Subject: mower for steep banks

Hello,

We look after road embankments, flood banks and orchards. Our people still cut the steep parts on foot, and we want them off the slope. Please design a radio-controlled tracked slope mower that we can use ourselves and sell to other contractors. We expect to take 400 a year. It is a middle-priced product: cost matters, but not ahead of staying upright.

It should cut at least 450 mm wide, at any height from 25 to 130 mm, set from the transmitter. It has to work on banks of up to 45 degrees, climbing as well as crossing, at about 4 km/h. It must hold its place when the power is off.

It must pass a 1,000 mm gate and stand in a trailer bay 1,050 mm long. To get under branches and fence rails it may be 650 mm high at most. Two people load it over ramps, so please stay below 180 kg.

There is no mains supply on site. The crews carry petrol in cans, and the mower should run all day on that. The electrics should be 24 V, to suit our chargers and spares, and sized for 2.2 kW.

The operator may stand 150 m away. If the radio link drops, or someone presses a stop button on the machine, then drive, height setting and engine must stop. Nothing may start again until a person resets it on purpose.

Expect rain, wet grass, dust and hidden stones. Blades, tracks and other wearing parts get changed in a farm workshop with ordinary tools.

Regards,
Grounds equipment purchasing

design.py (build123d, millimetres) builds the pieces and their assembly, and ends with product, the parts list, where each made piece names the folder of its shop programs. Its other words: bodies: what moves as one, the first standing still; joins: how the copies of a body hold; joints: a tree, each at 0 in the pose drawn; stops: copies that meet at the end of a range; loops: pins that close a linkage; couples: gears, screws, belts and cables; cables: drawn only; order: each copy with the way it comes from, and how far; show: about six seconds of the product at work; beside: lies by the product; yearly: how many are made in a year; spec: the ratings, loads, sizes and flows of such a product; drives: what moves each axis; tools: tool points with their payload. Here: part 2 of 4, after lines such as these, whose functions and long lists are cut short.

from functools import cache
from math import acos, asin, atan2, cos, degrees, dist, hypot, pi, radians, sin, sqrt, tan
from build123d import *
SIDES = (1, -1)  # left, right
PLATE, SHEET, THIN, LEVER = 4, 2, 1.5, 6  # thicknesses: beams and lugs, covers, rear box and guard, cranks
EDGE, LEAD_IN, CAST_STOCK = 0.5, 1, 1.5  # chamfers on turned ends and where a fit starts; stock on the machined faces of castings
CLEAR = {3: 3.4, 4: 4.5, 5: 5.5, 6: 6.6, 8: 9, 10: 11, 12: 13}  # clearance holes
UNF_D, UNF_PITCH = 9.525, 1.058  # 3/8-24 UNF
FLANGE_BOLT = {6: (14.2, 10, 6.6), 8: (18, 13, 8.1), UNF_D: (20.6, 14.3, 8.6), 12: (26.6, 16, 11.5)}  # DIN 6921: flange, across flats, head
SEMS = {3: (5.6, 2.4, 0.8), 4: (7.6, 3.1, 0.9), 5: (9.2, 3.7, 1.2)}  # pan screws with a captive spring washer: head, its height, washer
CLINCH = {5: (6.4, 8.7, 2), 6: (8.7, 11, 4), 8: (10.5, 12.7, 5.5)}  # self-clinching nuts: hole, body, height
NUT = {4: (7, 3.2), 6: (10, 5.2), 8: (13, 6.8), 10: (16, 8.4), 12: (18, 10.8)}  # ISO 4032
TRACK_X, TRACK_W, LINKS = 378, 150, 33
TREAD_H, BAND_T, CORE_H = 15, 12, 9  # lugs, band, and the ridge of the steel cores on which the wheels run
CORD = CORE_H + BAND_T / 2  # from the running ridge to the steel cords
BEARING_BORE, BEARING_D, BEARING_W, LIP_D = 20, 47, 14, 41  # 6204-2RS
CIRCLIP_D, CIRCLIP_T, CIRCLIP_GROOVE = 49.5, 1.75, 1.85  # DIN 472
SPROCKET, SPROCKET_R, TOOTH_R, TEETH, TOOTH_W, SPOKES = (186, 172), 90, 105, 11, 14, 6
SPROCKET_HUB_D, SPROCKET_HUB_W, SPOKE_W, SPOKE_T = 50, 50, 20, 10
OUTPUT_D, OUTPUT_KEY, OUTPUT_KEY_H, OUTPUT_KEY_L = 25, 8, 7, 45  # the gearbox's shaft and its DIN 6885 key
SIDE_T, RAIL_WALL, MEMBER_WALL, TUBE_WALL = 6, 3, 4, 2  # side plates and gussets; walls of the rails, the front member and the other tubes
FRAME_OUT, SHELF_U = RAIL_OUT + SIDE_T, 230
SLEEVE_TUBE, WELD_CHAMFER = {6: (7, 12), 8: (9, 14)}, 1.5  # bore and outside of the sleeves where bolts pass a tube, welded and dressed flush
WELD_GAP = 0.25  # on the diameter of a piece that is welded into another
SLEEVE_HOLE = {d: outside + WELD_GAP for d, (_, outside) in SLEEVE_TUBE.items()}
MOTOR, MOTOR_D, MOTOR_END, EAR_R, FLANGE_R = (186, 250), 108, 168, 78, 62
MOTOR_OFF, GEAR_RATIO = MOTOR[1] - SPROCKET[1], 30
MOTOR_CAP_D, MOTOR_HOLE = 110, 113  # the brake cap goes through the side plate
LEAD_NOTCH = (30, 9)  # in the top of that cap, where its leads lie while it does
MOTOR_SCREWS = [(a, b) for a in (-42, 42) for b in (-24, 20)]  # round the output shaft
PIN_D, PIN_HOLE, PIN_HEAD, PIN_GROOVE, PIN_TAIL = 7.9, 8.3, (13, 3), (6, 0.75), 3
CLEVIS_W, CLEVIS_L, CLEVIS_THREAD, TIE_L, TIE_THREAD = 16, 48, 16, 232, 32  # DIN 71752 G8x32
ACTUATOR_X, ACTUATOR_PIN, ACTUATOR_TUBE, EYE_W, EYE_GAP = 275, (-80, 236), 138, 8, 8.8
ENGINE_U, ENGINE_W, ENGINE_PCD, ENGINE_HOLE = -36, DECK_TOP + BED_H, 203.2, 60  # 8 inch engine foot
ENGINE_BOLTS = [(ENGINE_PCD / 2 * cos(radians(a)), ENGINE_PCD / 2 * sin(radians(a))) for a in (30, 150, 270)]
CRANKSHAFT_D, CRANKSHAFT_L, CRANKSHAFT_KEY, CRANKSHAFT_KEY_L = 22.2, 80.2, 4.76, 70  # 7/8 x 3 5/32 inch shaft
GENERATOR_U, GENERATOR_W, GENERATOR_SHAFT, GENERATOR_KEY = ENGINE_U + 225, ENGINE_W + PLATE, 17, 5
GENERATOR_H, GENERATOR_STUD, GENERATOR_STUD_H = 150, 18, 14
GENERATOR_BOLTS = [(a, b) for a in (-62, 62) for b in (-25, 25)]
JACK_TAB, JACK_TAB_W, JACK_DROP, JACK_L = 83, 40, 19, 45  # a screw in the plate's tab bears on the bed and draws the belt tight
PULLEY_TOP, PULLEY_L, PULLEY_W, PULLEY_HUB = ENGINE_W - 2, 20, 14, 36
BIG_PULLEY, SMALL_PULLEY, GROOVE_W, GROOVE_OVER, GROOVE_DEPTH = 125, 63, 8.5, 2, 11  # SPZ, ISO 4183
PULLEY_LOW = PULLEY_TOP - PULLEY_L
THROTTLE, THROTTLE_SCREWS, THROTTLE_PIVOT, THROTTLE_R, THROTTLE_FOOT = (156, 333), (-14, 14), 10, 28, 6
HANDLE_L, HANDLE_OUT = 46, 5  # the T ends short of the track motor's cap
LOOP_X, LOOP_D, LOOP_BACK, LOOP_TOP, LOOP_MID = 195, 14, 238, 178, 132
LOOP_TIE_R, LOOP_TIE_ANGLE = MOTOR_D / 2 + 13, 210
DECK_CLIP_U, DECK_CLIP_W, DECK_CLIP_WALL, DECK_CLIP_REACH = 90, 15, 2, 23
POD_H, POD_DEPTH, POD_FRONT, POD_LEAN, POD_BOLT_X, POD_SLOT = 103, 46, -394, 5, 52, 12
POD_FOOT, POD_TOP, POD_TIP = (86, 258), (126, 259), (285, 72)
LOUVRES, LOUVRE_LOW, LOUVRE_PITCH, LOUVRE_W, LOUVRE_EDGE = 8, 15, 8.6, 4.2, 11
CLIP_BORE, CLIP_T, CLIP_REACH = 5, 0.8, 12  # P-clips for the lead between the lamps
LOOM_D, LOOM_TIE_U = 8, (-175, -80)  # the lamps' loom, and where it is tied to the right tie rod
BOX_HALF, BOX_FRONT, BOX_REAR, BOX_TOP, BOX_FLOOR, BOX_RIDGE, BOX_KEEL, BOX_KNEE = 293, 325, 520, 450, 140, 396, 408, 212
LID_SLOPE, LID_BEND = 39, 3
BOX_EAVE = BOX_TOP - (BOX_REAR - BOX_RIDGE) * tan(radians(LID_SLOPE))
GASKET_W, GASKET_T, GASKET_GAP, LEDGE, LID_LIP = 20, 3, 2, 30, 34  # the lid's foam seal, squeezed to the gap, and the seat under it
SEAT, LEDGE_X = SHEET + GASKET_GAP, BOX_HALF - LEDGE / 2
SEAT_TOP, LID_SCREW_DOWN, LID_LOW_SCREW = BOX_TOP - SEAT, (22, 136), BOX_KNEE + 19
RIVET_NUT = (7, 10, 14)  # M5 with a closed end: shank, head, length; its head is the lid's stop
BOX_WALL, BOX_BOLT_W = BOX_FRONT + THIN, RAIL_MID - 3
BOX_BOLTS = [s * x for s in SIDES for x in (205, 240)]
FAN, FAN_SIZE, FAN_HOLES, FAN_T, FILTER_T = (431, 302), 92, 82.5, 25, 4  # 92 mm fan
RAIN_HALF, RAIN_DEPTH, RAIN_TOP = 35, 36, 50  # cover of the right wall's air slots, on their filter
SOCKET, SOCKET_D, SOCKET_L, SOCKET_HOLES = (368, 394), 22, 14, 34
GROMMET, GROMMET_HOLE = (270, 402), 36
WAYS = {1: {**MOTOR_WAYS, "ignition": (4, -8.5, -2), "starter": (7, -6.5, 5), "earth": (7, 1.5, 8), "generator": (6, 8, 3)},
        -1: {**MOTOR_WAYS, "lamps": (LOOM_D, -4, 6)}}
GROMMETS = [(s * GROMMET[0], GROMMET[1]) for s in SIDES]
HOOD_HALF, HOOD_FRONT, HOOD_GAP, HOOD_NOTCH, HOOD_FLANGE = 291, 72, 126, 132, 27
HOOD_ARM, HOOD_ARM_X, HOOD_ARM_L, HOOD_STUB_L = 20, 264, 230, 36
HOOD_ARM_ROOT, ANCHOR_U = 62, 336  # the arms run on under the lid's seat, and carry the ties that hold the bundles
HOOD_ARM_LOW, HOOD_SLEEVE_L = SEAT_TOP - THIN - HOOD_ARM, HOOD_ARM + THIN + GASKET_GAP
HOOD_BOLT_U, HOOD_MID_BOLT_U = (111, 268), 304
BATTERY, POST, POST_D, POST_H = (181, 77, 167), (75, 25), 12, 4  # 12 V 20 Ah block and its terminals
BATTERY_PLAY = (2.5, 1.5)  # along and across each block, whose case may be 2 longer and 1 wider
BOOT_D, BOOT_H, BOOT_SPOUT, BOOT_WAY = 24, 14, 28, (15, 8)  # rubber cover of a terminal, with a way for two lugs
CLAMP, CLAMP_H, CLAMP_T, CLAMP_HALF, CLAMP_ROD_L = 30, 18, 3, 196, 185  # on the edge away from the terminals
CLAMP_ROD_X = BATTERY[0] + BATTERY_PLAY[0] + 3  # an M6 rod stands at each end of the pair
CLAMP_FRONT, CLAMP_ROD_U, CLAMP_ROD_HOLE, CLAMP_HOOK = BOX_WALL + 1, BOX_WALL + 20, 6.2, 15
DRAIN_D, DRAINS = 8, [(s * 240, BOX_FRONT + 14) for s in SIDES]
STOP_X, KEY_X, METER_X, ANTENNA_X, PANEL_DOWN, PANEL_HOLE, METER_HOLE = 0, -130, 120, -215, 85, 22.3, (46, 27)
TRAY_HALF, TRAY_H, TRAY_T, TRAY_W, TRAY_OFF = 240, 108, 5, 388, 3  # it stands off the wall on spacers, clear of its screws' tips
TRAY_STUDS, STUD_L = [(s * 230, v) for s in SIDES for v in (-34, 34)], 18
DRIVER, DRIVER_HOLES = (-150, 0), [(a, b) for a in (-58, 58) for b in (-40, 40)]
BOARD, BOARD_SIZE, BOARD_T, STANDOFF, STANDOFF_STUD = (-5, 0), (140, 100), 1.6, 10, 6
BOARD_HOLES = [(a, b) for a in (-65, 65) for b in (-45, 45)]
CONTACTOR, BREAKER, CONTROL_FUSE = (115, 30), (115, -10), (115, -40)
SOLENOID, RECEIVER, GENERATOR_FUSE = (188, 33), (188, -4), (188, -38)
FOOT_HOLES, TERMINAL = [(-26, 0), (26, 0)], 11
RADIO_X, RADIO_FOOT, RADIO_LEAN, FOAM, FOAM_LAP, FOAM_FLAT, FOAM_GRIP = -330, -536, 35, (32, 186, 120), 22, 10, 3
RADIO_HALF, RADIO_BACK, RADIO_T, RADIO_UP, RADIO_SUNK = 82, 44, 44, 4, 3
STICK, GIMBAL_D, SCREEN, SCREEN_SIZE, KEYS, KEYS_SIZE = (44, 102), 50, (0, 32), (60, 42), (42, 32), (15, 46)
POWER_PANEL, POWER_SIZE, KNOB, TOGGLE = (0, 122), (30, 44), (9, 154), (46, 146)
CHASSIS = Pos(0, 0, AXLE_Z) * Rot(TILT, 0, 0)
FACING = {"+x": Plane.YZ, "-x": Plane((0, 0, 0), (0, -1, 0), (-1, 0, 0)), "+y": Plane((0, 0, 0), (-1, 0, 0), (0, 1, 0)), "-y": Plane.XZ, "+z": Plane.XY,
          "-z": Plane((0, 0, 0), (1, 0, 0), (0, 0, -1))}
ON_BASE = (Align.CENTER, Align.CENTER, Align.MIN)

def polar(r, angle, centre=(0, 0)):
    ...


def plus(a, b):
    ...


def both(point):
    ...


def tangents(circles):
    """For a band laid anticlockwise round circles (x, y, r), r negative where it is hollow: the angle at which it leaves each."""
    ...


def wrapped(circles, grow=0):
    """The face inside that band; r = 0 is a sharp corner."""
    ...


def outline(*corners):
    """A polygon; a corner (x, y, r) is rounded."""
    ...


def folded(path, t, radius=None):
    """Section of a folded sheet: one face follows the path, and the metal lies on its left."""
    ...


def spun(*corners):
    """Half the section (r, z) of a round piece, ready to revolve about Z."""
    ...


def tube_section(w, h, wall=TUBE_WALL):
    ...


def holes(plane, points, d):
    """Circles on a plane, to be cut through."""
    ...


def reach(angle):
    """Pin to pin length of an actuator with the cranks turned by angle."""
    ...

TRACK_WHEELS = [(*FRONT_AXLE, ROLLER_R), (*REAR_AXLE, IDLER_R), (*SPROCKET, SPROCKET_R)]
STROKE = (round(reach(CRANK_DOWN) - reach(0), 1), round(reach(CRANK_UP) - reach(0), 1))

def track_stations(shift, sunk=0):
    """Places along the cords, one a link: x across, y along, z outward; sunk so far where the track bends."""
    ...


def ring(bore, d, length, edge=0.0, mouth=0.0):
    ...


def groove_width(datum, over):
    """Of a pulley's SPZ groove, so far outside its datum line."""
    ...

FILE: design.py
def make_louvre():
    """The slotted face of a pod; x is measured from the machine's middle."""
    with BuildPart() as louvre:
        with BuildSketch():
            add(outline((POD_FOOT[0] - 1, 0), (POD_FOOT[1], 0, 2), (*POD_TIP, 3), (POD_TOP[1], POD_H), (POD_TOP[0], POD_H, 4)))
            for k in range(LOUVRES):
                y = LOUVRE_LOW + k * LOUVRE_PITCH
                inner = POD_FOOT[0] + (POD_TOP[0] - POD_FOOT[0]) * y / POD_H + LOUVRE_EDGE
                outer = POD_FOOT[1] + (POD_TIP[0] - POD_FOOT[1]) * min(y, 2 * POD_TIP[1] - y) / POD_TIP[1] - LOUVRE_EDGE
                with Locations(((inner + outer) / 2, y)):
                    SlotOverall(outer - inner, LOUVRE_W, mode=Mode.SUBTRACT)
        extrude(amount=SHEET / 2, both=True)
    return louvre.part


# ---------------------------------------------------------------- rear box and hood
def on_slope(down, out=0):
    """A point (u, w) so far down the lid's slope and so far outside it."""
    return polar(out, 90 - LID_SLOPE, polar(down, -LID_SLOPE, (BOX_RIDGE, BOX_TOP)))


def lid_line(sunk, low, front):
    """Up the rear face from w = low, over the slope and along the roof to u = front, so far inside the lid's outer face."""
    eave, ridge = [sunk * tan(radians(turn / 2)) for turn in (90 - LID_SLOPE, LID_SLOPE)]
    return [(BOX_REAR - sunk, low), (BOX_REAR - sunk, BOX_EAVE - eave), (BOX_RIDGE - ridge, BOX_TOP - sunk), (front, BOX_TOP - sunk)]


LID_SLOPE_FACE = Plane((0, BOX_RIDGE, BOX_TOP), (1, 0, 0), (0, *polar(1, 90 - LID_SLOPE)))
LID_REAR_FACE = Plane((0, BOX_REAR, LID_LOW_SCREW), (1, 0, 0), (0, 1, 0))
LID_SCREWS = [(LID_SLOPE_FACE, [(s * LEDGE_X, down) for s in SIDES for down in LID_SCREW_DOWN]), (LID_REAR_FACE, [(k * LEDGE_X, 0) for k in (1, 0, -1)])]


def make_box_shell():
    """Front wall and floor in one sheet, with a seat for the lid's gasket along the top and the bottom."""
    lip = BOX_REAR - SEAT
    knee = BOX_FLOOR + (BOX_KNEE - BOX_FLOOR) * (lip - BOX_KEEL) / (BOX_REAR - BOX_KEEL)
    path = [(BOX_FRONT + LEDGE, SEAT_TOP), (BOX_FRONT, SEAT_TOP), (BOX_FRONT, BOX_FLOOR), (BOX_KEEL, BOX_FLOOR), (lip, knee), (lip, BOX_KNEE + LID_LIP)]
    wall = Plane.XZ.offset(-BOX_WALL)
    with BuildPart() as shell:
        extrude(Plane.YZ * folded(path, THIN), BOX_HALF, both=True)
        for points, d in (([(x, BOX_BOLT_W) for x in BOX_BOLTS], CLINCH[8][0]), (GROMMETS, GROMMET_HOLE), ([(x, TRAY_W + v) for x, v in TRAY_STUDS], 6)):
            extrude(holes(wall, points, d), THIN, mode=Mode.SUBTRACT)
        for points, d in ((both((CLAMP_ROD_X, CLAMP_ROD_U)), CLEAR[6]), (DRAINS, DRAIN_D)):
            extrude(holes(Plane.XY.offset(BOX_FLOOR), points, d), THIN, mode=Mode.SUBTRACT)
        with BuildSketch(Plane.XY.offset(HOOD_ARM_LOW - WELD_GAP)):  # windows for the hood's arms, closed by their welds
            with Locations(*both((HOOD_ARM_X, BOX_FRONT))):
                Rectangle(HOOD_ARM + 2 * WELD_GAP, 4 * THIN)
        extrude(amount=2 * HOOD_ARM, mode=Mode.SUBTRACT)
        extrude(holes(*LID_SCREWS[1], RIVET_NUT[0]), -SEAT - THIN, mode=Mode.SUBTRACT)
    return shell.part


def make_box_ledge():
    """The gasket's seat along an end of the box."""
    with BuildPart() as ledge:
        extrude(Plane.YZ * folded(lid_line(SEAT, BOX_KNEE + LID_LIP, BOX_FRONT + LEDGE), THIN), LEDGE / 2, both=True)
        extrude(holes(LID_SLOPE_FACE, [(0, down) for down in LID_SCREW_DOWN], RIVET_NUT[0]), -SEAT - THIN, mode=Mode.SUBTRACT)
    return ledge.part


def make_lid_gasket():
    """A closed frame on the seat, at its free thickness."""
    low, front, half = LID_LOW_SCREW - GASKET_W / 2, BOX_FRONT + (LEDGE - GASKET_W) / 2, LEDGE_X + GASKET_W / 2
    with BuildPart() as gasket:
        extrude(Plane.YZ * folded(lid_line(SEAT, low, front)[::-1], GASKET_T), half, both=True)
        with Locations((0, front + GASKET_W, low + GASKET_W)):
            Box(2 * (half - GASKET_W), BOX_REAR, BOX_TOP, align=(Align.CENTER, Align.MIN, Align.MIN), mode=Mode.SUBTRACT)
        for face, points in LID_SCREWS:
            extrude(holes(face, points, RIVET_NUT[1]), -SEAT, mode=Mode.SUBTRACT)
    return gasket.part


def box_end():
    return Plane.YZ * outline((BOX_FRONT, BOX_FLOOR, 4), (BOX_KEEL, BOX_FLOOR, 4), (BOX_REAR, BOX_KNEE, 4), (BOX_REAR, BOX_EAVE, 4), (BOX_RIDGE, BOX_TOP, 4),
                              (BOX_FRONT, BOX_TOP, 4))


FAN_SCREWS = [(a * FAN_HOLES / 2, b * FAN_HOLES / 2) for a in SIDES for b in SIDES]
SOCKET_SCREWS = [(s * SOCKET_HOLES / 2, 0) for s in SIDES]


def make_left_box_end():
    with BuildPart() as end:
        extrude(box_end(), THIN)
        screws = [plus(FAN, p) for p in FAN_SCREWS] + [plus(SOCKET, p) for p in SOCKET_SCREWS]
        for points, d in (([FAN], FAN_SIZE - 6), ([SOCKET], SOCKET_D + 0.5), (screws, CLEAR[4])):
            extrude(holes(Plane.YZ, points, d), THIN, mode=Mode.SUBTRACT)
    return end.part


def make_right_box_end():
    with BuildPart() as end:
        extrude(box_end(), THIN)
        with BuildSketch(Plane.YZ):
            with Locations(FAN):
                with PolarLocations(0, 12):
                    add(wrapped([(12, 0, 1.5), (40, 0, 4)]))
        extrude(amount=THIN, mode=Mode.SUBTRACT)
        extrude(holes(Plane.YZ, [plus(FAN, p) for p in FAN_SCREWS], CLEAR[4]), THIN, mode=Mode.SUBTRACT)
    return end.part


def make_rain_cover():
    """A hat section with a closed top and an open foot; z = 0 is the face of the filter on which it lies, y is up."""
    inner, under, bend, foot = RAIN_HALF - THIN, RAIN_DEPTH - THIN, 2 * THIN, FAN_SIZE / 2 + 1
    with BuildPart() as cover:
        path = [(-foot, 0), (-inner, 0), (-inner, under), (inner, under), (inner, 0), (foot, 0)]
        extrude(Plane.XZ.offset(bend - RAIN_TOP) * folded(path, THIN), RAIN_TOP - bend + foot)
        top = [(RAIN_TOP, 0.5 - FILTER_T), (RAIN_TOP, RAIN_DEPTH), (-foot, RAIN_DEPTH)]  # reaches past the filter, almost to the wall
        extrude(Plane.YZ * folded(top, THIN), RAIN_HALF - bend, both=True)
        extrude(holes(Plane.XY, FAN_SCREWS, CLEAR[4]), THIN, mode=Mode.SUBTRACT)
    return cover.part


PANEL = Plane((0, *on_slope(PANEL_DOWN)), (-1, 0, 0), (0, *polar(1, 90 - LID_SLOPE)))  # the lid's slope, seen from behind


def make_box_lid():
    """Roof, slope and rear face in one sheet, which laps over the seat all round."""
    with BuildPart() as lid:
        extrude(Plane.YZ * folded(lid_line(0, BOX_KNEE + 2, BOX_FRONT + 0.5), SHEET, LID_BEND), BOX_HALF - 1, both=True)
        for face, points in LID_SCREWS:
            extrude(holes(face, points, CLEAR[5]), -SHEET, mode=Mode.SUBTRACT)
        with BuildSketch(PANEL):
            with Locations(*[(-x, 0) for x in (STOP_X, KEY_X, ANTENNA_X)]):
                Circle(PANEL_HOLE / 2)  # IEC 60947-5-1
            with Locations((-METER_X, 0)):
                Rectangle(*METER_HOLE)
        extrude(amount=-SHEET, mode=Mode.SUBTRACT)
    return lid.part


HOOD_BOLTS = [(s * HOOD_ARM_X, u) for s in SIDES for u in HOOD_BOLT_U] + [(0, HOOD_MID_BOLT_U)]


def make_hood():
    """z = 0 is its top."""
    bend, rear = 2 * SHEET, BOX_FRONT - 0.5
    front = HOOD_FRONT + bend
    with BuildPart() as hood:
        extrude(Plane.XZ.offset(-rear) * folded([(HOOD_HALF, -HOOD_FLANGE), (HOOD_HALF, 0), (-HOOD_HALF, 0), (-HOOD_HALF, -HOOD_FLANGE)], SHEET), rear - front)
        extrude(Plane.YZ * folded([(HOOD_NOTCH, 0), (HOOD_FRONT, 0), (HOOD_FRONT, -HOOD_FLANGE)], SHEET), HOOD_HALF - bend, both=True)
        extrude(outline((-HOOD_GAP, 0), (HOOD_GAP, 0), (HOOD_GAP, HOOD_NOTCH, 8), (-HOOD_GAP, HOOD_NOTCH, 8)), -HOOD_FLANGE, mode=Mode.SUBTRACT)
        extrude(holes(Plane.XY, HOOD_BOLTS, CLEAR[6]), -SHEET, mode=Mode.SUBTRACT)
    return hood.part


def hood_support(length, bolts, root=0):
    """A square tube that stands out from the box's front wall, y = 0; its root lies inside the box."""
    with BuildPart() as arm:
        extrude(Plane.XZ.offset(-root) * tube_section(HOOD_ARM, HOOD_ARM), root + length)
        extrude(holes(Plane.XY, [(0, u - BOX_FRONT) for u in bolts], SLEEVE_HOLE[6]), HOOD_ARM, both=True, mode=Mode.SUBTRACT)
        if root:
            extrude(holes(Plane.XY, [(0, ANCHOR_U - BOX_FRONT)], CLEAR[6]), -HOOD_ARM, mode=Mode.SUBTRACT)
    return arm.part


def make_hood_arm():
    return hood_support(HOOD_ARM_L, HOOD_BOLT_U, HOOD_ARM_ROOT)


def make_hood_stub():
    return hood_support(HOOD_STUB_L, [HOOD_MID_BOLT_U])


def make_hood_arm_cap():
    """It keeps water from running through the arm into the box."""
    with BuildPart() as cap:
        with BuildSketch():
            RectangleRounded(HOOD_ARM - TUBE_WALL, HOOD_ARM - TUBE_WALL, TUBE_WALL)
        extrude(amount=SHEET)
    return cap.part


def make_hood_sleeve():
    return ring(*SLEEVE_TUBE[6], HOOD_SLEEVE_L, WELD_CHAMFER)


def make_battery_clamp():
    """An angle on the batteries' front edge, with a tongue that hooks over each midway between its terminals; its heel lies on the x axis."""
    rear = BOX_WALL + BATTERY[1] + BATTERY_PLAY[1] - CLAMP_FRONT
    with BuildPart() as clamp:
        extrude(Plane.YZ * folded([(0, CLAMP_H), (0, 0), (CLAMP, 0)], CLAMP_T), CLAMP_HALF, both=True)
        for s in SIDES:
            extrude(Plane.YZ.offset(s * BATTERY[0] / 2) * folded([(CLAMP, 0), (rear, 0), (rear, -CLAMP_HOOK)], CLAMP_T), CLAMP / 2, both=True)
        extrude(holes(Plane.XY, both((CLAMP_ROD_X, CLAMP_ROD_U - CLAMP_FRONT)), CLAMP_ROD_HOLE), CLAMP_T, mode=Mode.SUBTRACT)
    return clamp.part


FOOTED_UNITS = (CONTACTOR, SOLENOID, BREAKER, CONTROL_FUSE, GENERATOR_FUSE, RECEIVER)
TRAY_M4 = [plus(DRIVER, p) for p in DRIVER_HOLES] + [plus(unit, p) for unit in FOOTED_UNITS for p in FOOT_HOLES]
TRAY_M3 = [plus(BOARD, p) for p in BOARD_HOLES]


def make_electrics_tray():
    with BuildPart() as tray:
        with BuildSketch():
            RectangleRounded(2 * TRAY_HALF, TRAY_H, 5)
        extrude(amount=TRAY_T)
        for points, d in ((TRAY_STUDS, CLEAR[6]), (TRAY_M4, 4), (TRAY_M3, 3)):
            extrude(holes(Plane.XY, points, d), TRAY_T, mode=Mode.SUBTRACT)
    return tray.part


def make_control_board():
    with BuildPart() as board:
        with BuildSketch():
            Rectangle(*BOARD_SIZE)
            with Locations(*BOARD_HOLES):
                Circle(1.6, mode=Mode.SUBTRACT)
        extrude(amount=BOARD_T)
    return board.part


# ---------------------------------------------------------------- bought: track and drive
def make_track():
    """An endless rubber track with steel cords and cores, as it lies round its wheels."""
    band, half = BAND_T / 2, TRACK_W / 2
    crest = [(13, -7), (30, -7), (37, 0), (51, 0), (58, -7), (69, -7), (69, 2), (62, 2), (52, 12), (36, 12), (26, 2), (13, 2)]
    root = [(6, -23), (32, -23), (39, -16), (49, -16), (56, -23), (half - 0.2, -23), (half - 0.2, 18), (66, 18), (56, 28), (32, 28), (22, 18), (6, 18)]
    with BuildPart() as lug:
        loft([Pos(0, 0, band - 5) * outline(*root), Pos(0, 0, band + TREAD_H) * outline(*crest)], ruled=True)
    with BuildPart() as guide:
        foot, tip = outline((12.5, -14), (35, -14), (35, 14), (12.5, 14)), outline((16, -4), (24, -4), (24, 4), (16, 4))
        loft([Pos(0, 0, 4 - band) * foot, Pos(0, 0, -CORD - 22) * tip], ruled=True)
    with BuildPart() as pocket:  # takes a sprocket tooth; the rubber over it is slit in a cross
        with Locations((0, 0, -CORD - 6)):
            Box(TOOTH_W + 3, 36, CORD + 8, align=ON_BASE)
        extrude(outline(*[polar(9 if k % 2 else 2.5, 45 * k) for k in range(8)]), band + 0.5)
    with BuildPart() as track:
        for grow, width, mode in ((CORE_H + BAND_T, half, Mode.ADD), (CORE_H, half, Mode.SUBTRACT), (CORE_H + 1, 15, Mode.ADD), (0, 15, Mode.SUBTRACT)):
            extrude(Plane.YZ * wrapped(TRACK_WHEELS, grow), width, both=True, mode=mode)
        links, between, other_lug = track_stations(0), track_stations(0.5), lug.part.mirror(Plane.YZ)
        add([p * lug.part for p in track_stations(0, 1)] + [p * other_lug for p in track_stations(0.5, 1)] + [p * Rot(0, 0, a) * guide.part for p in between
                for a in (0, 180)])
        add([p * pocket.part for p in links], mode=Mode.SUBTRACT)
    return track.part


# The gearmotor's pieces share their origin: on the output shaft, in the face that bears on the side plate; z points outward.
HUB_IN = TRACK_X - SPROCKET_HUB_W / 2 - FRAME_OUT
MOTOR_L, MOTOR_CAP = FRAME_OUT - MOTOR_END, 16
BULL_WHEEL, OUTPUT_SHOULDER = MOTOR_OFF - 8.5, 17.5  # radii of the gearing's last wheel and of its shaft
MOTOR_AXIS = Axis((0, MOTOR_OFF, 0), (0, 0, 1))


def make_gearcase():
    room, bore = BULL_WHEEL + 0.5, OUTPUT_SHOULDER + 0.05
    with BuildPart() as case:
        extrude(wrapped([(0, 0, room + 4), (0, MOTOR_OFF, FLANGE_R)]), 8)
        extrude(wrapped([(0, 0, room + 4), (0, MOTOR_OFF, 14)]), 44)
        fillet(case.edges().group_by(Axis.Z)[-1], 5)
        Cylinder(30, HUB_IN - 4, align=ON_BASE)
        revolve(spun((0, 4), (bore, 4), (bore, 20), (room, 20), (room, 36), (bore, 36), (bore, HUB_IN), (0, HUB_IN)), mode=Mode.SUBTRACT)  # inside
        extrude(holes(Plane.XY, [(0, MOTOR_OFF)], 15.1), 36, mode=Mode.SUBTRACT)
        extrude(holes(Plane.XY, MOTOR_SCREWS, 8), 16, mode=Mode.SUBTRACT)
    return case.part


def make_motor_can():
    with BuildPart() as can:
        extrude(holes(Plane.XY, [(0, MOTOR_OFF)], MOTOR_D), MOTOR_CAP - MOTOR_L)
        extrude(holes(Plane.XY, [(0, MOTOR_OFF)], 76), MOTOR_CAP - MOTOR_L, mode=Mode.SUBTRACT)  # inside the magnets
    return can.part


def make_motor_cap():
    """The brush end, with the holding brake; its leads leave in a notch."""
    r, face, (wide, deep) = MOTOR_CAP_D / 2, MOTOR_CAP - MOTOR_L, LEAD_NOTCH
    with BuildPart() as cap:
        revolve(Pos(0, MOTOR_OFF) * spun((0, face - 10), (6.05, face - 10), (6.05, face), (r, face), (r, face - 9, 2), (22, face - 12), (20, -MOTOR_L, 2),
                                         (0, -MOTOR_L)), MOTOR_AXIS)
        with Locations((0, MOTOR_OFF + r, face - 2)):
            Box(wide, 2 * deep, MOTOR_CAP, align=(Align.CENTER, Align.CENTER, Align.MAX), mode=Mode.SUBTRACT)
    return cap.part


def make_motor_rotor():
    back = MOTOR_CAP - MOTOR_L
    with BuildPart() as rotor:
        revolve(Pos(0, MOTOR_OFF) * spun((0, back - 9.8), (6, back - 9.8), (6, back + 0.2), (16, back + 0.2), (16, back + 20), (37, back + 24, 4), (37, -8, 4),
                                         (12, -4), (12, -0.2), (7.5, -0.2), (7.5, 34), (0, 34)), MOTOR_AXIS)
    return rotor.part


def make_key(wide, length, high=None):
    """DIN 6885 form A, with round ends; it lies along z, and x = 0 is its underside."""
    with BuildPart() as key:
        with BuildSketch(Plane.YZ):
            with Locations((0, length / 2)):
                SlotOverall(length, wide, rotation=90)
        extrude(amount=high or wide)
    return key.part


def keyseat(shaft, high, start):
    """The place of a key in its shaft."""
    return Pos(shaft / 2 - 0.6 * high, 0, start)


SPROCKET_KEY_AT = keyseat(OUTPUT_D, OUTPUT_KEY_H, HUB_IN + 2)
CRANKSHAFT_KEY_AT = keyseat(CRANKSHAFT_D, CRANKSHAFT_KEY, 4 - CRANKSHAFT_L)
GENERATOR_END = PULLEY_LOW + 0.5 - GENERATOR_W
GENERATOR_KEY_AT = keyseat(GENERATOR_SHAFT, GENERATOR_KEY, GENERATOR_END + 2)


def make_output_shaft():
    end, r, shoulder, seat = HUB_IN + SPROCKET_HUB_W - 0.5, OUTPUT_D / 2 - 0.01, OUTPUT_SHOULDER, make_key(OUTPUT_KEY, OUTPUT_KEY_L, OUTPUT_KEY_H)
    with BuildPart() as shaft:
        revolve(spun((0, 4.2), (shoulder, 4.2), (shoulder, 20.2), (BULL_WHEEL, 20.2), (BULL_WHEEL, 35.8), (shoulder, 35.8), (shoulder, HUB_IN), (r, HUB_IN),
                     (r, end - LEAD_IN), (r - LEAD_IN, end), (4, end), (4, end - 22), (0, end - 22)))
        add(SPROCKET_KEY_AT * seat, mode=Mode.SUBTRACT)
    return shaft.part


def make_circlip():
    with BuildPart() as clip:
        add(ring(LIP_D + 0.5, CIRCLIP_D, CIRCLIP_T))
        Box(CIRCLIP_D, 9, CIRCLIP_T, align=(Align.MIN, Align.CENTER, Align.MIN), mode=Mode.SUBTRACT)
    return clip.part


# ---------------------------------------------------------------- bought: lift. The actuator points to -y from its rear pin.
PISTON, ROD_R, ACTUATOR_MOTOR = 14, 10, 41
BORE_FRONT = ACTUATOR_TUBE - 8
BORE_REAR = BORE_FRONT - PISTON - (STROKE[1] - STROKE[0])


def actuator_profile():
    return wrapped([(0, -3, 15), (0, 4, 15)])

def make_actuator_case():
    with BuildPart() as case:
        extrude(Plane.XZ.offset(13) * wrapped([(0, 0, 18.5), (0, ACTUATOR_MOTOR, 18.5)]), 22)  # gear housing
        fillet(case.edges().group_by(Axis.Y)[-1], 3)
        extrude(Plane.XZ.offset(35) * actuator_profile(), BORE_FRONT - 35)
        extrude(holes(Plane.XZ.offset(35), [(0, ACTUATOR_MOTOR)], 36), 76)  # motor
        fillet(case.edges().filter_by(GeomType.CIRCLE).filter_by(lambda e: abs(e.radius - 18) < 0.01).group_by(Axis.Y)[0], 2)
        extrude(holes(Plane.XZ.offset(111), [(0, ACTUATOR_MOTOR)], 13), 3)
        extrude(holes(Plane.XZ.offset(111), [(0, ACTUATOR_MOTOR + s * 12) for s in SIDES], 5), 1.5)
        extrude(Plane.YZ * wrapped([(0, 0, 8), (-14, 8, 0), (-14, -8, 0)]), EYE_W / 2, both=True)
        extrude(holes(Plane.YZ, [(0, 0)], 8), EYE_W, both=True, mode=Mode.SUBTRACT)
        extrude(holes(Plane.XZ.offset(BORE_REAR), [(0, 0)], 24.1), BORE_FRONT - BORE_REAR, mode=Mode.SUBTRACT)
    return case.part


def make_actuator_cap():
    """The rod's guide and wiper."""
    with BuildPart() as cap:
        extrude(Plane.XZ.offset(BORE_FRONT) * actuator_profile(), ACTUATOR_TUBE - BORE_FRONT)
        chamfer(cap.edges().group_by(Axis.Y)[0], 2)
        extrude(holes(Plane.XZ, [(0, 0)], 2 * ROD_R + 0.1), ACTUATOR_TUBE, mode=Mode.SUBTRACT)
    return cap.part


def make_actuator_rod():
    nut = BORE_REAR - STROKE[0]
    with BuildPart() as rod:
        extrude(holes(Plane.XZ.offset(nut), [(0, 0)], 2 * ROD_R), reach(0) + 10 - nut)
        chamfer(rod.edges().group_by(Axis.Y)[0], 1.5)
        extrude(holes(Plane.XZ.offset(nut), [(0, 0)], 24), PISTON)  # the nut of its lead screw
        extrude(holes(Plane.YZ, [(-reach(0), 0)], 8), ROD_R, both=True, mode=Mode.SUBTRACT)
    return rod.part


def make_clevis():
    """The pin lies along x at the origin; the thread points to +y."""
    fork = CLEVIS_L - CLEVIS_THREAD
    with BuildPart() as clevis:
        extrude(Plane.YZ * outline((-10, -8, 7), (fork + 5, -8), (fork + 5, 8), (-10, 8, 7)), CLEVIS_W / 2, both=True)
        extrude(holes(Plane.XZ, [(0, 0)], 14), -CLEVIS_L)
        Box(8, 2 * fork, 20, mode=Mode.SUBTRACT)
        extrude(holes(Plane.XZ, [(0, 0)], 8), -CLEVIS_L, mode=Mode.SUBTRACT)
        extrude(holes(Plane.YZ, [(0, 0)], 8), CLEVIS_W, both=True, mode=Mode.SUBTRACT)
    return clevis.part


# ---------------------------------------------------------------- bought: engine. The origin is on the crankshaft in its foot; the cylinder points to -y.
# Plans of the shroud, from below: height at the crankshaft, fall toward the nose in degrees, half width, nose, tail
SHROUD = [(148, 0, 121, -192, 126), (209, 8, 136, -217, 133), (218, 8, 135, -217, 132), (227, 8, 128, -209, 128), (229, 8, 122, -201, 125),
          (233, 7.5, 118, -195, 122)]
CROWN, CROWN_R, CROWN_Y, CROWN_TOP = (233, 7.5, 113, -178, 112), 370, 12, 264
HONEYCOMB = [(21, -168, 2), (62, -150, 40), (97, -100, 90), (109, -30, 150), (103, 62, 3), (64, 34, 30), (44, -52, 200)]  # corners of the left panel
BLOCK_H, HEAD_X, HEAD_Y, HEAD_Z = SHROUD[0][0], 18, -132, 75
FILLER, FILLER_Z, OIL_NECK, OIL_Z, GRIP = (85, 122), 261, (-110, -6), 123, (-82, 74, 266)
STARTER, STARTER_STUD, EARTH_STUD = (90, 88), (132, 88, 70), (118, 0, 48)  # the studs' tips


def egg(z, fall, half, nose, tail):
    side = [(0.48, 0.035), (0.79, 0.17), (0.98, 0.42), (0.97, 0.68), (0.84, 0.89), (0.52, 0.985)]
    points = [(0, nose), *[(half * a, nose + (tail - nose) * b) for a, b in side], (0, tail), *[(-half * a, nose + (tail - nose) * b) for a, b in side[::-1]]]
    with BuildSketch(Plane.XY.offset(z).rotated((fall, 0, 0))) as plan:
        with BuildLine():
            Spline(*points, periodic=True)
        make_face()
    return plan.sketch


def dome(rise):
    """The ball of which the starter cover is a cap, grown by so much."""
    return Pos(0, CROWN_Y, CROWN_TOP - CROWN_R) * Sphere(CROWN_R + rise, rotation=(90, 0, 0), mode=Mode.PRIVATE)


def make_engine_shroud():
    """The fan's cowl and the fuel tank behind it."""
    with BuildPart() as shroud:
        loft([egg(*row) for row in SHROUD], ruled=True)
        core = loft([egg(z, fall, half - 9, nose + 4, tail) for z, fall, half, nose, tail in SHROUD[:2]], mode=Mode.PRIVATE)
        for corners in (((-184, 146), (-108, 152, 10), (-80, 179, 3), (-184, 166)), ((52, 168, 3), (84, 168, 3), (84, 208, 3), (52, 203, 3))):  # scoops and hand holds
            add(extrude(Plane.YZ * outline(*corners), 150, both=True, mode=Mode.PRIVATE) - core, mode=Mode.SUBTRACT)
        with BuildSketch(Plane.XY.offset(BLOCK_H + 2)):  # the skirt along each side
            with Locations((0, 14)):
                RectangleRounded(262, 112, 14)
        extrude(amount=14, taper=8)
        with BuildSketch(Plane.XY.offset(BLOCK_H + 10)):  # filler neck
            with Locations(FILLER):
                RectangleRounded(50, 40, 12)
        extrude(amount=FILLER_Z - BLOCK_H - 30)
        with Locations((*FILLER, FILLER_Z)):
            Cylinder(18, 20, align=(Align.CENTER, Align.CENTER, Align.MAX))
            Cylinder(23, 11, align=(Align.CENTER, Align.CENTER, Align.MAX))
        with Locations((0, 0, BLOCK_H)):
            Cylinder(94, 120, align=ON_BASE, mode=Mode.SUBTRACT)  # room for the fan
        with BuildSketch(Plane.XZ.offset(182)):
            with Locations((0, 162)):
                with GridLocations(14, 0, 6, 1):
                    Rectangle(6, 22)
        extrude(amount=50, mode=Mode.SUBTRACT)
    return shroud.part


def make_starter_cover():
    """The dome over the recoil starter, through whose two sunk honeycomb panels the fan draws its air."""
    cell, below = 11, Plane.XY.offset(200)
    panel = outline(*HONEYCOMB)
    cells = [(24 + cell * (i + j % 2 / 2), -160 + cell * 0.866 * j) for i in range(9) for j in range(24)]
    cells = [c for c in cells if all(panel.face().is_inside((*polar(3, a, c), 0)) for a in range(0, 360, 90))]
    with BuildPart() as cover:
        extrude(egg(*CROWN), 50)
        add(dome(0), mode=Mode.INTERSECT)
        with BuildSketch(below) as spine:
            with Locations((0, -86)):
                RectangleRounded(24, 92, 5)
            with Locations((0, -154)):
                Circle(14)
        add(extrude(spine.sketch, 80, mode=Mode.PRIVATE) - dome(-1.5), mode=Mode.SUBTRACT)
        for side in (panel, panel.mirror(Plane.YZ)):
            add(extrude(below * side, 80, dir=(0, 0, 1), mode=Mode.PRIVATE) - dome(-3), mode=Mode.SUBTRACT)
        with Locations(Pos(0, 3, CROWN_TOP - 10) * Rot(1.5, 0, 0)):
            Cylinder(41, 10.5, align=ON_BASE)
        with BuildSketch(below):
            with Locations(*[c for centre in cells for c in both(centre)]):
                RegularPolygon(5, 6, rotation=30)
            with Locations(*[(0, -50 - 16 * k) for k in range(4)]):
                Rectangle(13, 7)
            with Locations((0, -118)):
                Rectangle(15, 18)
            for r in (47, 55):
                for start, span in ((48, 84), (232, 22), (286, 22)):
                    SlotArc(Edge.make_circle(r, Plane((0, 3, 0)), start, start + span), 3.5)
        extrude(amount=80, mode=Mode.SUBTRACT)
        with Locations(Pos(*GRIP) * Rot(0, 0, -28)):  # the grip of its rope
            Cylinder(6, 22, align=(Align.CENTER, Align.CENTER, Align.MAX))
        with BuildSketch(Location(GRIP, (0, 0, -28)) * Pos(0, 0, -6)):
            SlotOverall(60, 15, rotation=90)
        extrude(amount=13, taper=8)
    return cover.part


def make_engine_block():
    with BuildPart() as block:
        extrude(wrapped([(*p, 16) for p in ENGINE_BOLTS]), 22)
        revolve(spun((0, 0), (92, 0), (102, 40, 10), (102, BLOCK_H - 6), (110, BLOCK_H - 6), (110, BLOCK_H), (0, BLOCK_H)))
        with Locations((HEAD_X, HEAD_Y, HEAD_Z)):
            Box(78, 130, 78)
            with GridLocations(0, 11, 1, 10):  # cooling fins
                Box(112, 3, 104)
        with Locations((-42, HEAD_Y - 52, HEAD_Z + 22)):  # spark plug cap
            Cylinder(8, 44, rotation=(90, 0, 0))
        with Locations((*STARTER, BLOCK_H - 6)):  # starter motor
            Cylinder(30, 92, align=(Align.CENTER, Align.CENTER, Align.MAX))
        for x, y, z in (STARTER_STUD, EARTH_STUD):
            extrude(holes(Plane.YZ.offset(x), [(y, z)], 6), -10)
            extrude(holes(Plane.YZ.offset(x - 10), [(y, z)], 14), -14)
        with Locations((114, 0, 126)):  # the throttle's bracket
            Box(40, 84, 34)
        extrude(holes(Plane.XY.offset(OIL_Z), [OIL_NECK], 22), -50)
        Cylinder(14.05, BLOCK_H, align=ON_BASE, mode=Mode.SUBTRACT)
        extrude(holes(Plane.XY, ENGINE_BOLTS, 8), 20, mode=Mode.SUBTRACT)
    return block.part


def make_crankshaft():
    """With the flywheel and its fan."""
    shoulder, r, top, seat = PULLEY_TOP - ENGINE_W, CRANKSHAFT_D / 2, BLOCK_H + 0.2, make_key(CRANKSHAFT_KEY, CRANKSHAFT_KEY_L)
    with BuildPart() as shaft:
        revolve(spun((0, 34 - CRANKSHAFT_L), (UNF_D / 2, 34 - CRANKSHAFT_L), (UNF_D / 2, -CRANKSHAFT_L), (r - LEAD_IN, -CRANKSHAFT_L),
                     (r, LEAD_IN - CRANKSHAFT_L), (r, shoulder),
                     (17, shoulder), (17, -0.2), (14, -0.2), (14, top), (80, top), (80, top + 24), (30, top + 24), (30, top + 46), (0, top + 46)))
        with Locations((0, 0, top + 24)):
            with PolarLocations(62, 16):
                Box(34, 2.5, 20, align=ON_BASE)
        add(CRANKSHAFT_KEY_AT * seat, mode=Mode.SUBTRACT)
    return shaft.part


def make_governor_plate():
    """The throttle cable is clamped to it."""
    face = Plane.YZ.offset(134)
    with BuildPart() as plate:
        with BuildSketch(face):
            add(outline((-52, 128), (0, 128), (0, 104, 4), (54, 104, 4), (54, 148, 4), (-52, 148, 4)))
            with Locations((34, 138)):
                SlotOverall(22, 5, mode=Mode.SUBTRACT)
        extrude(amount=2)
        with BuildSketch(face.offset(2)):
            with Locations((10, 132), (-36, 138)):
                RegularPolygon(5.5, 6)
        extrude(amount=5)
    return plate.part


def make_valve_cover():
    face = Plane((HEAD_X, HEAD_Y - 65, HEAD_Z), (1, 0, 0), (0, -1, 0))
    with BuildPart() as cover:
        with BuildSketch(face):
            RectangleRounded(84, 84, 9)
        extrude(amount=3)
        with BuildSketch(face.offset(3)):
            add(outline(*[(a * p, b * q, 6) for a, b in ((1, 1), (-1, 1), (-1, -1), (1, -1)) for p, q in ((36, 18), (18, 36))[::a * b]]))
        extrude(amount=20, taper=10)
        with BuildSketch(face.offset(3)):
            with GridLocations(68, 68, 2, 2):
                RegularPolygon(5, 6)
        extrude(amount=5)
    return cover.part


def make_silencer():
    """In its slotted heat guard."""
    with BuildPart() as silencer:
        with Locations((-113, HEAD_Y - 26, HEAD_Z - 3)):
            Box(92, 124, 96)
            fillet(silencer.edges(), 9)
            with Locations((0, -62, -2)), GridLocations(15, 0, 5, 1):
                Box(7, 10, 66, mode=Mode.SUBTRACT)
            with Locations((0, 0, 48)), GridLocations(15, 0, 5, 1):
                Box(7, 92, 10, mode=Mode.SUBTRACT)
            with Locations((-46, 0, -2)), GridLocations(0, 16, 1, 6):
                Box(10, 7, 66, mode=Mode.SUBTRACT)
        extrude(holes(Plane.YZ.offset(-68), [(HEAD_Y, HEAD_Z)], 34), 68 + HEAD_X - 56)  # exhaust pipe
    return silencer.part


def make_air_cleaner():
    middle = (HEAD_Y - 8, HEAD_Z + 14)
    with BuildPart() as cleaner:
        for x, size, deep, taper in ((82, (158, 92, 10), 60, 0), (142, (164, 98, 12), 8, 0), (150, (158, 92, 18), 24, 22)):  # case, rim, lid
            with BuildSketch(Plane.YZ.offset(x)):
                with Locations(middle):
                    RectangleRounded(*size)
            extrude(amount=deep, taper=taper)
        with Locations((146, middle[0] + 35, middle[1] + 49)):
            Box(22, 30, 4, align=ON_BASE)  # catch
        extrude(holes(Plane.YZ.offset(82), [(HEAD_Y, HEAD_Z)], 34), HEAD_X + 56 - 82)  # carburettor flange
    return cleaner.part


def make_fuel_cap():
    with BuildPart() as cap:
        with Locations((*FILLER, FILLER_Z)):
            Cylinder(26, 26, align=ON_BASE)
            fillet(cap.edges().group_by(Axis.Z)[-1], 4)
            with PolarLocations(28, 12):
                Cylinder(4, 26, align=ON_BASE, mode=Mode.SUBTRACT)
    return cap.part


def make_dipstick():
    with BuildPart() as stick:
        extrude(holes(Plane.XY.offset(OIL_Z), [OIL_NECK], 16), 12)
        with Locations((OIL_NECK[0] - 21, OIL_NECK[1], OIL_Z + 12)):
            Box(54, 14, 12)
        with Locations((OIL_NECK[0] - 43, OIL_NECK[1], OIL_Z + 6)):
            Cylinder(9, 30, align=ON_BASE)
            with Locations((0, 0, 30)):
                Cylinder(15, 14, align=ON_BASE)
                Box(8, 30, 28, align=ON_BASE)
    return stick.part


def make_generator():
    """The origin is on its shaft, in its foot."""
    with BuildPart() as case:
        with BuildSketch():
            RectangleRounded(148, 76, 12)
        extrude(amount=16)
        revolve(spun((0, 0), (52, 0), (62, 22), (62, 120, 8), (48, GENERATOR_H, 6), (0, GENERATOR_H)))
        with Locations((0, 0, 45)):
            with PolarLocations(62, 18):
                Box(8, 8, 55, align=ON_BASE, mode=Mode.SUBTRACT)
        extrude(holes(Plane.XY.offset(GENERATOR_H), both((GENERATOR_STUD, 0)), 6), GENERATOR_STUD_H)
        revolve(spun((0, 0), (11.05, 0), (11.05, 24), (45, 24), (45, 110), (0, 110)), mode=Mode.SUBTRACT)
        extrude(holes(Plane.XY, GENERATOR_BOLTS, 8), 16, mode=Mode.SUBTRACT)
    return case.part


def make_generator_rotor():
    shoulder, end, r, seat = PULLEY_TOP - GENERATOR_W, GENERATOR_END, GENERATOR_SHAFT / 2 - 0.01, make_key(GENERATOR_KEY, 16)
    with BuildPart() as rotor:
        revolve(spun((0, end + 20), (4, end + 20), (4, end), (r - LEAD_IN, end), (r, end + LEAD_IN), (r, shoulder), (11, shoulder), (11, 24.2), (44.5, 24.2),
                     (44.5, 109.8), (0, 109.8)))
        add(GENERATOR_KEY_AT * seat, mode=Mode.SUBTRACT)
    return rotor.part


def make_belt():
    """Round both pulleys, from the crankshaft."""
    wheels = [(0, 0, BIG_PULLEY / 2), (0, GENERATOR_U - ENGINE_U, SMALL_PULLEY / 2)]
    section = outline(*[(over, s * groove_width(BIG_PULLEY, over) / 2) for over, s in ((2, 1), (-6, 1), (-6, -1), (2, -1))])
    with BuildPart() as belt:
        leaves = tangents(wheels)
        for k, (wheel, other) in enumerate(zip(wheels, wheels[::-1])):
            place = lambda angle: Pos(*polar(wheel[2], angle, wheel)) * Rot(0, 0, angle) * (Plane.XZ * section)
            revolve(place(leaves[k - 1]), Axis((*wheel[:2], 0), (0, 0, 1)), (leaves[k] - leaves[k - 1]) % 360)
            extrude(place(leaves[k]), -dist(polar(wheel[2], leaves[k], wheel), polar(other[2], leaves[k], other)))
    return belt.part


def make_throttle():
    """The lever's housing; z = 0 bears on the guard's wall, y is up."""
    with BuildPart() as housing:
        extrude(wrapped([(-24, -8, 4), (24, -8, 4), (0, THROTTLE_PIVOT, THROTTLE_R)]), 22)
        extrude(holes(Plane.XY, [(u, 0) for u in THROTTLE_SCREWS], CLEAR[5]), THROTTLE_FOOT, mode=Mode.SUBTRACT)
        extrude(holes(Plane.XY.offset(THROTTLE_FOOT), [(u, 0) for u in THROTTLE_SCREWS], 11), 22, mode=Mode.SUBTRACT)
    return housing.part


def make_throttle_handle():
    with BuildPart() as handle:
        with Locations((0, THROTTLE_PIVOT + THROTTLE_R, 14)):
            Box(8, 22, 6, align=(Align.CENTER, Align.MIN, Align.CENTER))
        with Locations((0, 64, HANDLE_OUT)):
            Cylinder(8, HANDLE_L)
        fillet(handle.edges().filter_by(GeomType.CIRCLE).filter_by(lambda e: e.length > 50), 3)
    return handle.part


# ---------------------------------------------------------------- bought: electrics
def make_lamp():
    """Stands on its foot, and shines to -y."""
    with BuildPart() as lamp:
        with BuildSketch(Plane.XZ.offset(8).shift_origin((0, -8, 45))):
            RectangleRounded(96, 60, 8)
        extrude(amount=20)
        with Locations((0, 1, 45)):
            Box(80, 18, 44)
            with GridLocations(9, 0, 10, 1):
                Box(3, 20, 56)
        Cylinder(9, 24, align=ON_BASE)
        Cylinder(3, 14, align=ON_BASE, mode=Mode.SUBTRACT)
    return lamp.part


def make_lamp_lens():
    with BuildPart() as lens:
        with BuildSketch(Plane.XZ.offset(28).shift_origin((0, -28, 45))):
            RectangleRounded(88, 52, 6)
        extrude(amount=2)
        with BuildSketch(Plane.XZ.offset(30).shift_origin((0, -30, 45))):
            with GridLocations(20, 16, 4, 3):
                Circle(6.5)
        extrude(amount=2, taper=45)
    return lens.part


def make_battery():
    with BuildPart() as battery:
        Box(*BATTERY, align=ON_BASE)
        fillet(battery.edges().filter_by(Axis.Z), 3)
        chamfer(battery.edges().group_by(Axis.Z)[0] + battery.edges().group_by(Axis.Z)[-1], 2)
        extrude(holes(Plane.XY.offset(BATTERY[2]), both(POST), POST_D), POST_H)
    return battery.part


def make_terminal_boot():
    """It grips the post, and covers it and its lugs; the cables leave toward +y."""
    wide, high = BOOT_WAY
    with BuildPart() as boot:
        Cylinder(BOOT_D / 2, BOOT_H, align=ON_BASE)
        fillet(boot.edges().group_by(Axis.Z)[-1], 1.5)
        with BuildSketch(Plane.XZ):
            with Locations((0, POST_H + high / 2)):
                RectangleRounded(wide + 3, high + 3, 4)
        extrude(amount=-BOOT_SPOUT)
        with BuildSketch(Plane.XZ.offset(POST_D / 2)):
            with Locations((0, POST_H + high / 2)):
                RectangleRounded(wide, high, 3)
        extrude(amount=-BOOT_SPOUT - POST_D, mode=Mode.SUBTRACT)
        Cylinder(POST_D / 2 - 0.3, POST_H + 1, align=ON_BASE, mode=Mode.SUBTRACT)
    return boot.part


def make_driver():
    with BuildPart() as driver:
        Box(128, 92, 3, align=ON_BASE)
        Box(100, 90, 32, align=ON_BASE)
        with GridLocations(113, 0, 2, 1):  # terminal blocks
            Box(13, 60, 22, align=ON_BASE)
        extrude(holes(Plane.XY, DRIVER_HOLES, CLEAR[4]), 3, mode=Mode.SUBTRACT)
    return driver.part


def footed(width, high, studs, round_body=False):
    """A small unit on a two-hole strap, with its terminals on top."""
    with BuildPart() as unit:
        with BuildSketch():
            SlotOverall(64, 14)
            with Locations(*FOOT_HOLES):
                Circle(CLEAR[4] / 2, mode=Mode.SUBTRACT)
        extrude(amount=3)
        if round_body:
            Cylinder(width / 2, high - 12, align=ON_BASE)
        with Locations((0, 0, (high - 12) * round_body)):
            Box(40, width, 12 if round_body else high, align=ON_BASE)
        extrude(holes(Plane.XY.offset(high), both((TERMINAL, 0)), studs), 10)
    return unit.part


def make_contactor():
    return footed(44, 44, 6)


def make_starter_solenoid():
    return footed(36, 46, 6, True)


def make_breaker():
    return footed(30, 24, 5)


def make_fuse_holder():
    return footed(20, 24, 5)


def make_receiver():
    return footed(26, 14, 3)


def make_fan():
    with BuildPart() as fan:
        with BuildSketch():
            RectangleRounded(FAN_SIZE, FAN_SIZE, 5)
            Circle(FAN_SIZE / 2 - 2, mode=Mode.SUBTRACT)
            with Locations(*FAN_SCREWS):
                Circle(CLEAR[4] / 2, mode=Mode.SUBTRACT)
            Circle(17)
            with PolarLocations(30, 7):
                Rectangle(30, 5)
        extrude(amount=FAN_T)
    return fan.part


def make_fan_filter():
    with BuildPart() as mesh:
        with BuildSketch():
            RectangleRounded(FAN_SIZE + 2, FAN_SIZE + 2, 5)
            with Locations(*FAN_SCREWS):
                Circle(CLEAR[4] / 2, mode=Mode.SUBTRACT)
        extrude(amount=FILTER_T)
        with Locations((0, 0, 2)):
            Box(74, 74, FILTER_T, align=ON_BASE, mode=Mode.SUBTRACT)
        with GridLocations(4, 0, 18, 1):
            Box(2, 70, 2, align=ON_BASE, mode=Mode.SUBTRACT)
    return mesh.part


def make_charging_socket():
    with BuildPart() as socket:
        extrude(wrapped([(-SOCKET_HOLES / 2, 0, 5), (0, 0, 15), (SOCKET_HOLES / 2, 0, 5), (0, 0, 15)]), 3)
        Cylinder(12, 9, align=ON_BASE)
        with Locations((0, 13, 0)):
            Box(12, 8, 9, align=ON_BASE)  # hinge of its cap
        extrude(holes(Plane.XY, [(0, 0)], SOCKET_D), -SOCKET_L)
        extrude(holes(Plane.XY, SOCKET_SCREWS, CLEAR[4]), 3, mode=Mode.SUBTRACT)
    return socket.part


def make_grommet(side):
    """A closed plug with a tight hole for each cable; z = 0 is the wall's outer face."""
    r = GROMMET_HOLE / 2
    with BuildPart() as grommet:
        revolve(spun((0, -3), (r + 3, -3, 1), (r + 3, 0), (r, 0), (r, THIN), (r + 1.5, THIN), (r - 1, THIN + 4), (0, THIN + 4)))
        with BuildSketch():
            for d, x, w in WAYS[side].values():
                with Locations((-side * x, w)):
                    Circle(d / 2)
        extrude(amount=2 * THIN + 4, both=True, mode=Mode.SUBTRACT)
    return grommet.part


def make_cable_tie():
    with BuildPart() as tie:
        add(ring(24.5, 27, 4.8))
        with Locations((15, 0, 0)):
            Box(5, 7, 4.8, align=ON_BASE)
    return tie.part


def make_anchor_tie():
    """Hangs by its barbed foot from a hood arm, and holds a bundle, which runs along z, against a pull."""
    across, rise, foot = HOOD_ARM_X - GROMMET[0], HOOD_ARM_LOW - GROMMET[1], CLEAR[6] / 2
    with BuildPart() as tie:
        with Locations((across, rise)):
            Box(9, rise - 8, 7, align=(Align.CENTER, Align.MAX, Align.CENTER))
        Cylinder(14, 4.8)
        Cylinder(12.8, 7, mode=Mode.SUBTRACT)
        barb = spun((0, 0), (foot, 0), (foot, TUBE_WALL), (foot + 0.5, TUBE_WALL), (foot - 1, TUBE_WALL + 5), (0, TUBE_WALL + 5))
        revolve(Pos(across, rise) * Rot(-90, 0, 0) * barb, Axis((across, 0, 0), (0, 1, 0)))
    return tie.part


def make_loom_tie():
    """Round the tie rod, on z, and the loom beside it."""
    pair = [(0, 0, 4), (4 + LOOM_D / 2, 0, LOOM_D / 2)]
    with BuildPart() as tie:
        extrude(wrapped(pair, 1.2), 2.4, both=True)
        with Locations((4, 7)):
            Box(7, 5, 4.8)
        extrude(wrapped(pair), 2.4, both=True, mode=Mode.SUBTRACT)
    return tie.part


def make_motor_tie():
    """One tie round the motor's can, on z, and one across it round the engine's leads; the spacer between keeps them off the warm can."""
    with BuildPart() as tie:
        Cylinder(MOTOR_D / 2 + 1.2, 4.8)
        Box(LOOP_TIE_R, 7, 9, align=(Align.MIN, Align.CENTER, Align.CENTER))
        Cylinder(MOTOR_D / 2, 9, mode=Mode.SUBTRACT)
        with Locations((LOOP_TIE_R, 0)):
            Cylinder(LOOP_D / 2 + 1.2, 4.8, rotation=(90, 0, 0))
            Cylinder(LOOP_D / 2, 7, rotation=(90, 0, 0), mode=Mode.SUBTRACT)
    return tie.part


def p_clip(bore, wall, span, wide):
    """Its eye lies on z = 0; the lead runs along x."""
    r = bore / 2 + wall
    with BuildPart() as clip:
        with BuildSketch(Plane.YZ):
            add(outline((-wide / 2, 0), (span, 0), (span, 2 * CLIP_T), (-wide / 2, 2 * CLIP_T)))
            with Locations((span, r + 0.1)):
                Circle(r)
                Circle(bore / 2, mode=Mode.SUBTRACT)
        extrude(amount=wide / 2, both=True)
        Cylinder(CLEAR[6] / 2, 2 * r, mode=Mode.SUBTRACT)
    return clip.part


def make_cable_clip():
    return p_clip(CLIP_BORE, CLIP_T, CLIP_REACH, 12)


def make_deck_clip():
    return p_clip(LOOP_D, DECK_CLIP_WALL, DECK_CLIP_REACH, DECK_CLIP_W)


def make_antenna():
    with BuildPart() as puck:
        revolve(spun((0, -12), (11, -12), (11, 0), (24.5, 0), (23, 20, 8), (0, 22)))
    return puck.part


def make_stop_button():
    with BuildPart() as button:
        revolve(spun((0, -44), (10, -44), (10, -12), (11, -12), (11, 0), (15, 0), (15, 8), (10, 9), (10, 16), (20, 16), (20, 24, 5), (0, 28)))
    return button.part


def make_key_switch():
    with BuildPart() as switch:
        revolve(spun((0, -44), (10, -44), (10, -12), (11, -12), (11, 0), (15, 0), (14, 8), (0, 8)))
        extrude(Plane.XZ * outline((-4, 8), (4, 8), (4, 14), (11, 18, 3), (11, 32, 6), (-11, 32, 6), (-11, 18, 3), (-4, 14)), 1.5, both=True)
    return switch.part


def make_voltmeter():
    with BuildPart() as meter:
        Box(METER_HOLE[0] + 4, METER_HOLE[1] + 4, 2.5, align=ON_BASE)
        Box(METER_HOLE[0] - 0.2, METER_HOLE[1] - 0.2, 20, align=(Align.CENTER, Align.CENTER, Align.MAX))
        for s in SIDES:  # sprung catches
            side = s * (METER_HOLE[0] / 2 - 0.1)
            extrude(Plane.XZ * outline((side, -SHEET), (side + s * 0.8, -SHEET), (side, -SHEET - 8)), 5, both=True)
    return meter.part


def make_transmitter():
    """Lies on its back, with its foot toward -y."""
    right = [(66, 0, 10), (70, 58, 10), (RADIO_HALF, 74, 12), (RADIO_HALF, 146, 22), (30, 170, 30)]
    with BuildPart() as radio:
        extrude(outline(*right, *[(-x, y, r) for x, y, r in right[::-1]]), RADIO_T)
        fillet(radio.edges().group_by(Axis.Z)[-1], 5)
        with BuildSketch(Plane.XY.offset(RADIO_T)):
            with Locations(*both(STICK)):
                Circle(GIMBAL_D / 2)
            for points, size in (([SCREEN], SCREEN_SIZE), (both(KEYS), KEYS_SIZE), ([POWER_PANEL], POWER_SIZE)):
                with Locations(*points):
                    RectangleRounded(*size, 4)
        extrude(amount=-RADIO_SUNK, mode=Mode.SUBTRACT)
        with Locations((0, 72, RADIO_T)):  # the eye for its neck strap
            Cylinder(10, 1.5, align=ON_BASE)
            with Locations((0, 17)):
                Box(4, 10, 7, align=ON_BASE)
    return radio.part


def make_transmitter_panel(size, keys):
    with BuildPart() as panel:
        with BuildSketch():
            RectangleRounded(*size, 4)
        extrude(amount=RADIO_SUNK - 0.5)
        if keys:
            with GridLocations(0, 13, 1, keys):
                Cylinder(5, RADIO_SUNK + 1.5, align=ON_BASE)
    return panel.part


def make_transmitter_stick():
    with BuildPart() as stick:
        Cylinder(GIMBAL_D / 2, 1, align=ON_BASE)
        Cylinder(3, 16, align=ON_BASE)
        with Locations((0, 0, 16)):
            Cylinder(5, 10, align=ON_BASE)
    return stick.part


def make_transmitter_knob(r, high):
    with BuildPart() as knob:
        revolve(spun((0, 0), (6.5, 0), (6.5, 3), (r, 3), (r, high, 1), (0, high)))
    return knob.part


def make_packing():
    """A foam pad with a groove for one side of the transmitter, which lies toward -x."""
    wide, long, thick = FOAM
    back, front = RADIO_BACK - thick / 2 + FOAM_GRIP, RADIO_BACK + RADIO_T - thick / 2 - FOAM_GRIP
    with BuildPart() as foam:
        extrude(Plane.XZ * outline((-FOAM_LAP, -thick / 2, 8), (wide - FOAM_LAP, -thick / 2, 22), (wide - FOAM_LAP, thick / 2, 22), (-FOAM_LAP, thick / 2, 8),
                                   (-FOAM_LAP, front),
                                   (0, front), (0, back), (-FOAM_LAP, back)), long / 2, both=True)
        along, across = FOAM_FLAT / cos(radians(RADIO_LEAN)), FOAM_FLAT / sin(radians(RADIO_LEAN))
        for s in SIDES:  # the flat that it stands on
            corner = outline((s * long / 2, -thick / 2), (s * (long / 2 - along), -thick / 2), (s * long / 2, across - thick / 2))
            extrude(Plane.YZ * corner, wide, both=True, mode=Mode.SUBTRACT)
    return foam.part


# ---------------------------------------------------------------- standard parts
@cache
def make_flange_bolt(d, length):  # DIN 6921, serrated
    flange, flats, high = FLANGE_BOLT[d]
    with BuildPart() as bolt:
        add(hexagon(flats, high))
        revolve(spun((0, 0.3 * d), (flats / 2, 0.3 * d), (flange / 2, 0.15 * d), (flange / 2, 0),
                     (d / 2, 0), (d / 2, 0.6 - length), (d / 2 - 0.6, -length), (0, -length)))
    return bolt.part


def make_jack_screw():  # ISO 4017 M8
    with BuildPart() as screw:
        add(hexagon(13, 5.3))
        add(make_rod(8, JACK_L))
    return screw.part


def hexagon(flats, high):
    corner, edge = flats / sqrt(3), 0.06 * flats
    with BuildPart() as head:
        with BuildSketch():
            RegularPolygon(corner, 6)
        extrude(amount=high)
        revolve(spun((0, 0), (flats / 2 - 0.1, 0), (corner + 0.1, edge), (corner + 0.1, high - edge), (flats / 2 - 0.1, high), (0, high)), mode=Mode.INTERSECT)
    return head.part


@cache
def make_screw(d, length, head, high, crown):
    """A round-headed screw with a hexagon socket or recess; crown is its head's edge radius."""
    with BuildPart() as screw:
        revolve(spun((0, high), (head / 2, high, crown), (head / 2, 0), (d / 2, 0), (d / 2, 0.1 * d - length), (0.4 * d, -length), (0, -length)))
        with BuildSketch(Plane.XY.offset(high)):
            RegularPolygon(0.36 * d, 6)
        extrude(amount=-0.55 * high, mode=Mode.SUBTRACT)
    return screw.part


@cache
def make_sems_screw(d, length):
    """The origin is under its captive spring washer."""
    head, high, washer = SEMS[d]
    with BuildPart() as screw:
        add(Pos(0, 0, washer) * make_screw(d, length, head, high, 0.55 * high))
        Cylinder(head / 2 + 0.3, washer, align=ON_BASE)
    return screw.part


def make_pan_screw(d, length):  # ISO 7045 M4
    return make_screw(d, length, 2 * d, 3.1, 1.7)


@cache
def make_nut(d, insert=False):  # ISO 4032, or ISO 10511 with its nylon insert
    flats, high = NUT[d]
    with BuildPart() as nut:
        add(hexagon(flats, high))
        if insert:
            with Locations((0, 0, high)):
                Cone(0.47 * flats, 0.4 * flats, {4: 1.8, 6: 1.8, 8: 2.4, 12: 3.6}[d], align=ON_BASE)
        Cylinder(d / 2, 2 * high, align=ON_BASE, mode=Mode.SUBTRACT)
    return nut.part


def make_flange_nut():  # DIN 6926 M12
    with BuildPart() as nut:
        add(make_nut(12, True))
        revolve(spun((6, 0), (13, 0), (13, 1.8), (9, 3.6), (6, 3.6)))
    return nut.part


def make_rivet_nut():
    """z = 0 is under its head."""
    shank, head, long = RIVET_NUT
    with BuildPart() as nut:
        revolve(spun((2.5, GASKET_GAP), (head / 2, GASKET_GAP), (head / 2, 0), (shank / 2, 0), (shank / 2, -long, 1), (0, -long), (0, 2 - long), (2.5, 2 - long)))
    return nut.part


def make_rod(d, length):
    with BuildPart() as rod:
        revolve(spun((0, 0), (d / 2, 0), (d / 2, 0.6 - length), (d / 2 - 0.6, -length), (0, -length)))
    return rod.part


def make_stud():  # self-clinching, M6
    with BuildPart() as stud:
        revolve(spun((0, 0), (3, 0), (3, STUD_L - 0.6), (2.4, STUD_L), (0, STUD_L)))
    return stud.part


def make_e_clip():  # DIN 6799 6
    with BuildPart() as clip:
        add(ring(PIN_GROOVE[0], 12, 0.7))
        Box(12, 5.3, 0.7, align=(Align.MIN, Align.CENTER, Align.MIN), mode=Mode.SUBTRACT)
    return clip.part


def make_clinch_nut(d):
    shank, body, high = CLINCH[d]
    with BuildPart() as nut:
        revolve(spun((d / 2, -0.9), (shank / 2, -0.9), (shank / 2, 0), (body / 2, 0), (body / 2, high), (d / 2, high)))
    return nut.part


def make_standoff():
    with BuildPart() as post:
        add(hexagon(5.5, STANDOFF))
        Cylinder(1.5, STANDOFF_STUD, align=(Align.CENTER, Align.CENTER, Align.MAX))
        with Locations((0, 0, STANDOFF - 7)):
            Cylinder(1.5, 7, align=ON_BASE, mode=Mode.SUBTRACT)
    return post.part


# ---------------------------------------------------------------- places
def at(x, u, w, facing="+z"):
    """A place in the chassis; the piece's z points the way given."""
    return CHASSIS * Pos(x, u, w) * FACING[facing].location
